A maker of pick-and-place robots needs a small vacuum suction pad for the end of its gripper. The robot picks light, flat, airtight parts out of shallow trays and lays them down level. There is little headroom above the trays, and the parts don't always lie square to the tool. They are painted later, so the pad must not scratch them or leave any trace of silicone.

The pad is a wearing part. The user changes it by hand, without tools, on an adapter already in the gripper. The adapter has a flat shoulder that backs the whole top of the pad. Below it come a stem and a round head, with an air passage down the centre. The gripper supplies the vacuum, and a puff of air to release the part. Work is indoors and dry.

| Target or limit | Value |
|---|---|
| Payload, lifted level | 0.12 kg |
| Vacuum | 0.6 bar below atmosphere |
| Pull-off force | 4 times the payload's weight |
| Work out of square | up to 5 degrees, any direction |
| Adapter shoulder to work, pad at rest | 8 mm at most |
| Clear flat spot on the work | 12 mm diameter |
| Robot placing error | 0.5 mm sideways |
| Adapter stem | 4.2 mm diameter, 2 mm long |
| Adapter head | 6 mm diameter, 2 mm thick, edges rounded 0.5 mm |
| Temperature in use | up to 50 °C |
| Volume | 100,000 a year |
| Factory cost, with tooling spread over the first year | under 0.25 dollars |

**Design reasoning**

**1. The payload sets the contact circle**

The payload weighs 0.12 × 9.81 = 1.18 N, so the pull-off force should be 4.71 N. A vacuum of 0.6 bar is 0.06 N/mm², which calls for 4.71 / 0.06 = 78.5 mm². That is a circle of 10 mm diameter.

The clear spot on the work stops me from going much larger. The lip's outside diameter is 10.3 mm. The cup's sloping wall is 3.94 mm long over a radial width of 3.75 mm, so a fully flattened skirt can spread by up to 0.19 mm a side. With the placing error on both sides, the pad needs 10.3 + 0.4 + 1.0 = 11.7 mm of the 12 mm available on square work. I keep the 10 mm contact circle.

**2. A single shallow cup, because the headroom is already spent**

The adapter's stem and head take 4 mm of height. The web between head and cup takes 1.8 mm and the cup 1.2 mm, which makes 7 mm in all.

- A bellows would follow tilted work more easily. At the 8 mm limit, though, only 1 mm is left for its fold. Two walls of 0.5 mm would fill that and leave no travel.
- A flat-faced disc with no cup would be lower still, but it would have no skirt to follow the work before the vacuum builds.

A single cup with a soft skirt fits.

**3. A neck takes up the tilt**

At 5 degrees, the edge of the lip must rise or fall by 5.15 × tan 5° = 0.45 mm. A separate ball joint would do this, but it adds pieces, a second seal and cost. I let the rubber bend at a V-shaped neck instead.

The neck's corner has a 0.4 mm radius, which leaves a waist of about 5.95 mm diameter, 2 mm above the lip. A straight 8 mm body with the same 2 mm air hole would be (8⁴ − 2⁴) / (5.95⁴ − 2⁴) = 3.3 times as stiff in bending. It would also leave only 1.15 mm of free skirt a side, against 2.2 mm here.

A deeper neck would bend more easily, but it would cut into the wall under the adapter's head. That wall is already the thinnest in the load path outside the skirt, at 0.8 mm between the socket's lower corner and the collar's underside.

**4. A skirt that thins toward the lip**

The outer cone rises at 37 degrees and the cup's wall at 18 degrees. Measured vertically, the skirt is 0.7 mm thick at 8 mm diameter and 0.26 mm at the contact circle. The edge can therefore follow small waves, while the root carries the load.

The cup's roof is only 2.5 mm in diameter before its blend. With a 5 mm roof, the skirt at 8 mm diameter would drop to 0.55 mm. The skirt is the last place the melt reaches, so I keep it thicker.

The sealing land is flat and 0.1 mm wide, from 10.0 to 10.2 mm diameter. Above it, the rim widens to 10.3 mm over 0.15 mm of height.

I estimate that the skirt sinks 0.7 mm at 0.6 bar. That leaves 0.5 mm under the air hole, so the work doesn't close it. This is to be tested.

**5. The socket seals on the stem and hangs on the head**

- **Seal:** the bore is 4.0 mm on a 4.2 mm stem, a stretch of 5 percent. This closes the air path without a clamp.
- **Hold:** below the bore, a 6 mm groove, 2 mm high, takes the head. Its 0.5 mm corners match the head's edges and avoid a notch in the rubber.
- **Bearing:** counting only the flat ring from 4.2 to 5.0 mm diameter, 4.7 N over 5.8 mm² is 0.8 MPa.
- **Wall:** the collar is 8 mm in diameter, which leaves 1 mm beside the groove. The conical section through the 0.8 mm wall below it has about 15.7 mm², so it carries 4.7 / 15.7 = 0.3 MPa.

Both stresses are low for a urethane, which stands 20 MPa or more.

A metal threaded insert would hold more firmly. It would not fit the given adapter, and it would add a piece and a bonding step.

**6. Air path**

A 2 mm hole joins the socket to the cup. The cup holds only about 41 mm³ of air, so the hole needn't be larger. It also leaves a floor round it for the adapter's head to press on. The release puff takes the same way back. The pad needs no hose or cable of its own.

**7. Thermoplastic urethane, 60 Shore A**

Silicone is soft and easy to mould, but the later painting rules it out. Urethane resists wear at the lip and carries no silicone.

A cured urethane would take less permanent set, but each shot would have to cure in the mould. At 100,000 a year and under 0.25 dollars, I choose a thermoplastic grade (TPU), which only has to cool. I estimate about 6 s for that. The price is more set, and a working limit of about 60 °C.

**8. A mould with no seam across the sealing land**

Injection moulding suits the volume, but the neck and the socket are both undercuts. The collar's top has 37.7 mm² of rubber and the opening at the neck only 27.8 mm², so the collar can't be pulled through a closed ring. The mould therefore splits:

- A cup plate forms cup, land and rim in one piece, and draws straight off. It is finely blasted, so that the work lets go.
- Two jaws form the collar, neck and back of the skirt, and open sideways. Their two faint lines stay off the land.
- A pin forms the bore, groove and air hole.

The jaws open first, because the collar needs room to swell. The pad is then peeled off the pin. Its 4 mm bore stretches by half over the 6 mm head, the same stretch as when it is fitted to the adapter. The gate is at the edge of the top face, away from the sealing faces.

**Making**

1. Mould the pad, open the jaws and peel it off the pin.
2. Trim the gate to 0.1 mm or less.
3. Temper at about 80 °C for 20 hours to take out the set from peeling. The time is to be confirmed.
4. Wash, inspect the land and pack.

There are no bought parts and nothing to assemble at the factory.

**Fitting and service**

1. Check that the adapter's head is smooth.
2. Tilt the collar onto the head and push until the rubber snaps behind it.
3. Check that the collar lies flat on the shoulder, and try the grip on a smooth plate.
4. To change the pad, peel it off by hand.

**Check against the brief**

| Target | Verdict |
|---|---|
| Payload 0.12 kg with a pull-off force of 4 times its weight, at 0.6 bar | Missed on the estimate. Vacuum times area gives 4.7 N, a factor of 4. The lip creeps inward, however, and may let go at 3 to 4.5 N, a factor of 2.5 to 3.8 |
| 5 degrees out of square | To be tested. The moment that bends the neck by 5 degrees must first be worked out, against what the vacuum can give |
| 8 mm headroom | Met, 7 mm |
| 12 mm spot with 0.5 mm placing error | Met on square work, 11.7 mm with the skirt fully flattened. On work 5 degrees out of square, the lip also shifts by 2 × tan 5° = 0.17 mm to one side. It then reaches 5.15 + 0.19 + 0.5 + 0.17 = 6.01 mm from the spot's centre, against 6 mm: narrowly missed if the skirt flattens fully. The real spread is to be tested; unless it is smaller, the buyer must offer a larger spot or a smaller placing error |
| Fit on stem and head | Met: 5 percent stretch on the stem, groove equal to the head |
| Change by hand | To be tested; about 10 to 20 N of push expected |
| No scratches, no silicone | Silicone: none in the material, but a mould release free of it must be specified too. Marks: to be tested |
| 50 °C | To be tested for set; the material's limit is about 60 °C |
| 100,000 a year | Met by injection moulding: one cavity in a 2,000-hour year has 72 s a pad, of which cooling takes about 6 s |
| Under 0.25 dollars | Not costed; one piece, no insert and a thermoplastic help. The mould with its jaws, the moulding, trimming and tempering must be priced before release |

I can't make up the shortfall in pull-off force within this brief, because the clear spot leaves almost no room for a larger lip. If the full factor of 4 must hold at the lowest estimate, the payload falls to 3 / 4 / 9.81 = 0.076 kg. Before release, the buyer must agree to that payload or offer a larger clear spot for a wider pad. The wider pad isn't in the model yet, which still has the 10 mm contact circle. Two more trade-offs remain. The rubber takes some set over time, and only friction keeps the pad from turning on its adapter.

design.py (build123d, millimetres) builds the pieces and their assembly, and ends with product, the parts list, where each made piece names the folder of its shop programs. Its other words: bodies: what moves as one, the first standing still; order: each copy with the way it comes from, and how far; show: about six seconds of the product at work; part_of: the larger machine; limbs: a latch, tab or flap that bends as part of its piece; yearly: how many are made in a year; spec: the ratings, loads, sizes and flows of such a product; tools: tool points with their payload.

FILE: design.py
"""Flat vacuum suction pad, short type, 10 mm: one moulded urethane body of revolution."""

from math import pi, radians, tan

from build123d import *


# Outside; heights stand on the lip plane
HEIGHT = 7
COLLAR_D = 8
SHOULDER_Z = 3
SHOULDER_R = 0.5
FLANK_ANGLE = 38  # underside of the collar, to the lip plane
NECK_Z = 2
NECK_R = 0.4
LIP_D = 10.3
RIM_H = 0.15
LAND_D = 10.2  # outer edge of the flat sealing land

BORE_D = 4
BORE_DEPTH = 2
BORE_EDGE_R = 0.1
GROOVE_D = 6
GROOVE_H = 2
GROOVE_R = 0.5

# Cup
CONTACT_D = 10  # nominal suction diameter
CUP_DEPTH = 1.2
ROOF_D = 2.5  # a small roof leaves the skirt thick enough to fill
ROOF_R = 1
AIR_HOLE_D = 2

# Material and ratings
MATERIAL = "TPU"
SHORE_A = 60
NECK_TILT = 5  # degrees each way
VACUUM_BAR = 0.6  # below the atmosphere
LIFT_SAFETY = 4  # for a level lift

NECK_ROOT_D = COLLAR_D - 2 * (SHOULDER_Z - NECK_Z) / tan(radians(FLANK_ANGLE))  # where flank and skirt meet
GROOVE_ROOF_Z = HEIGHT - BORE_DEPTH
GROOVE_FLOOR_Z = GROOVE_ROOF_Z - GROOVE_H
SUCTION_N = round(VACUUM_BAR / 10 * pi * CONTACT_D**2 / 4, 1)  # 4.7 in theory; the lip creeps inward and lets go at 3 to 4.5
PAYLOAD_KG = round(SUCTION_N / LIFT_SAFETY / 9.81, 2)  # 0.12


def corner(sketch, d, z):
    """The corner of a half-section at diameter d and height z."""
    return sketch.vertices().sort_by_distance((d / 2, z, 0))[0]


def make_pad():
    with BuildPart() as pad:
        # Collar, neck and skirt
        with BuildSketch(Plane.XZ) as outside:
            Polygon(
                (0, 0),
                (LAND_D / 2, 0),
                (LIP_D / 2, RIM_H),
                (NECK_ROOT_D / 2, NECK_Z),
                (COLLAR_D / 2, SHOULDER_Z),
                (COLLAR_D / 2, HEIGHT),
                (0, HEIGHT),
                align=None,
            )
            fillet(corner(outside, COLLAR_D, SHOULDER_Z), SHOULDER_R)
            fillet(corner(outside, NECK_ROOT_D, NECK_Z), NECK_R)
        revolve(axis=Axis.Z)

        # Socket: the land snaps behind the adapter's head, which sits in the groove
        with BuildSketch(Plane.XZ) as socket:
            Polygon(
                (0, GROOVE_FLOOR_Z),
                (GROOVE_D / 2, GROOVE_FLOOR_Z),
                (GROOVE_D / 2, GROOVE_ROOF_Z),
                (BORE_D / 2, GROOVE_ROOF_Z),
                (BORE_D / 2, HEIGHT),
                (0, HEIGHT),
                align=None,
            )
            fillet([corner(socket, GROOVE_D, z) for z in (GROOVE_FLOOR_Z, GROOVE_ROOF_Z)], GROOVE_R)
            fillet(corner(socket, BORE_D, GROOVE_ROOF_Z), BORE_EDGE_R)
        revolve(axis=Axis.Z, mode=Mode.SUBTRACT)

        # Cup: flatter than the outer cone, so that the skirt thins toward the lip
        with BuildSketch(Plane.XZ) as cup:
            Polygon((0, 0), (CONTACT_D / 2, 0), (ROOF_D / 2, CUP_DEPTH), (0, CUP_DEPTH), align=None)
            fillet(corner(cup, ROOF_D, CUP_DEPTH), ROOF_R)
        revolve(axis=Axis.Z, mode=Mode.SUBTRACT)

        # Air hole from the socket to the cup
        Hole(AIR_HOLE_D / 2)
    return pad.part


if __name__ == "__main__":
    pad = make_pad()
    assembly = Compound(children=[
        Location((0, 0, 0)) * pad,  # Pad-1
    ])

product = {
    "name": "Flat vacuum suction pad, 10 mm",
    "yearly": 100000,
    "part_of": "vacuum gripper of a pick-and-place robot",
    "pieces": {
        "Pad": {"folder": "pad", "material": MATERIAL, "shore_a": SHORE_A, "finish": "#282828 rubber"},
    },
    "bodies": {"pad": ["Pad-1"]},
    "limbs": [
        # The neck lets the lip lie flat on work that isn't square to the tool.
        # It bends alike in every direction and springs back
        {"name": "neck tilt", "of": "Pad-1",
         "box": [[-LIP_D / 2, -LIP_D / 2, NECK_Z], [LIP_D / 2, LIP_D / 2, HEIGHT + 1]],
         "at": [0, 0, NECK_Z], "axis": [0, 1, 0], "range": [-NECK_TILT, NECK_TILT]},
    ],
    "order": [{"put": ["Pad-1"]}],
    "tools": [{"on": "Pad-1", "at": [0, 0, 0], "payload_kg": PAYLOAD_KG}],
    "show": [
        {"move": {"neck tilt": NECK_TILT}, "seconds": 1.5},
        {"move": {"neck tilt": -NECK_TILT}, "seconds": 3},
        {"move": {"neck tilt": 0}, "seconds": 1.5},
    ],
    "spec": {
        "size": [LIP_D, LIP_D, HEIGHT],
        "grams": 0.25,
        # The work pulls all round the lip, and the adapter's head takes it
        "loads": [{"on": "Pad-1", "newtons": SUCTION_N, "way": [0, 0, -1], "at": [0, 0, 0]}],
        # The pressure is a vacuum, and a puff the other way releases the work; the valves are the host's
        "flows": [{"of": "air", "bar": VACUUM_BAR, "in": [0, 0, CUP_DEPTH / 2], "out": [0, 0, HEIGHT - BORE_DEPTH / 2], "bore": AIR_HOLE_D}],
    },
}
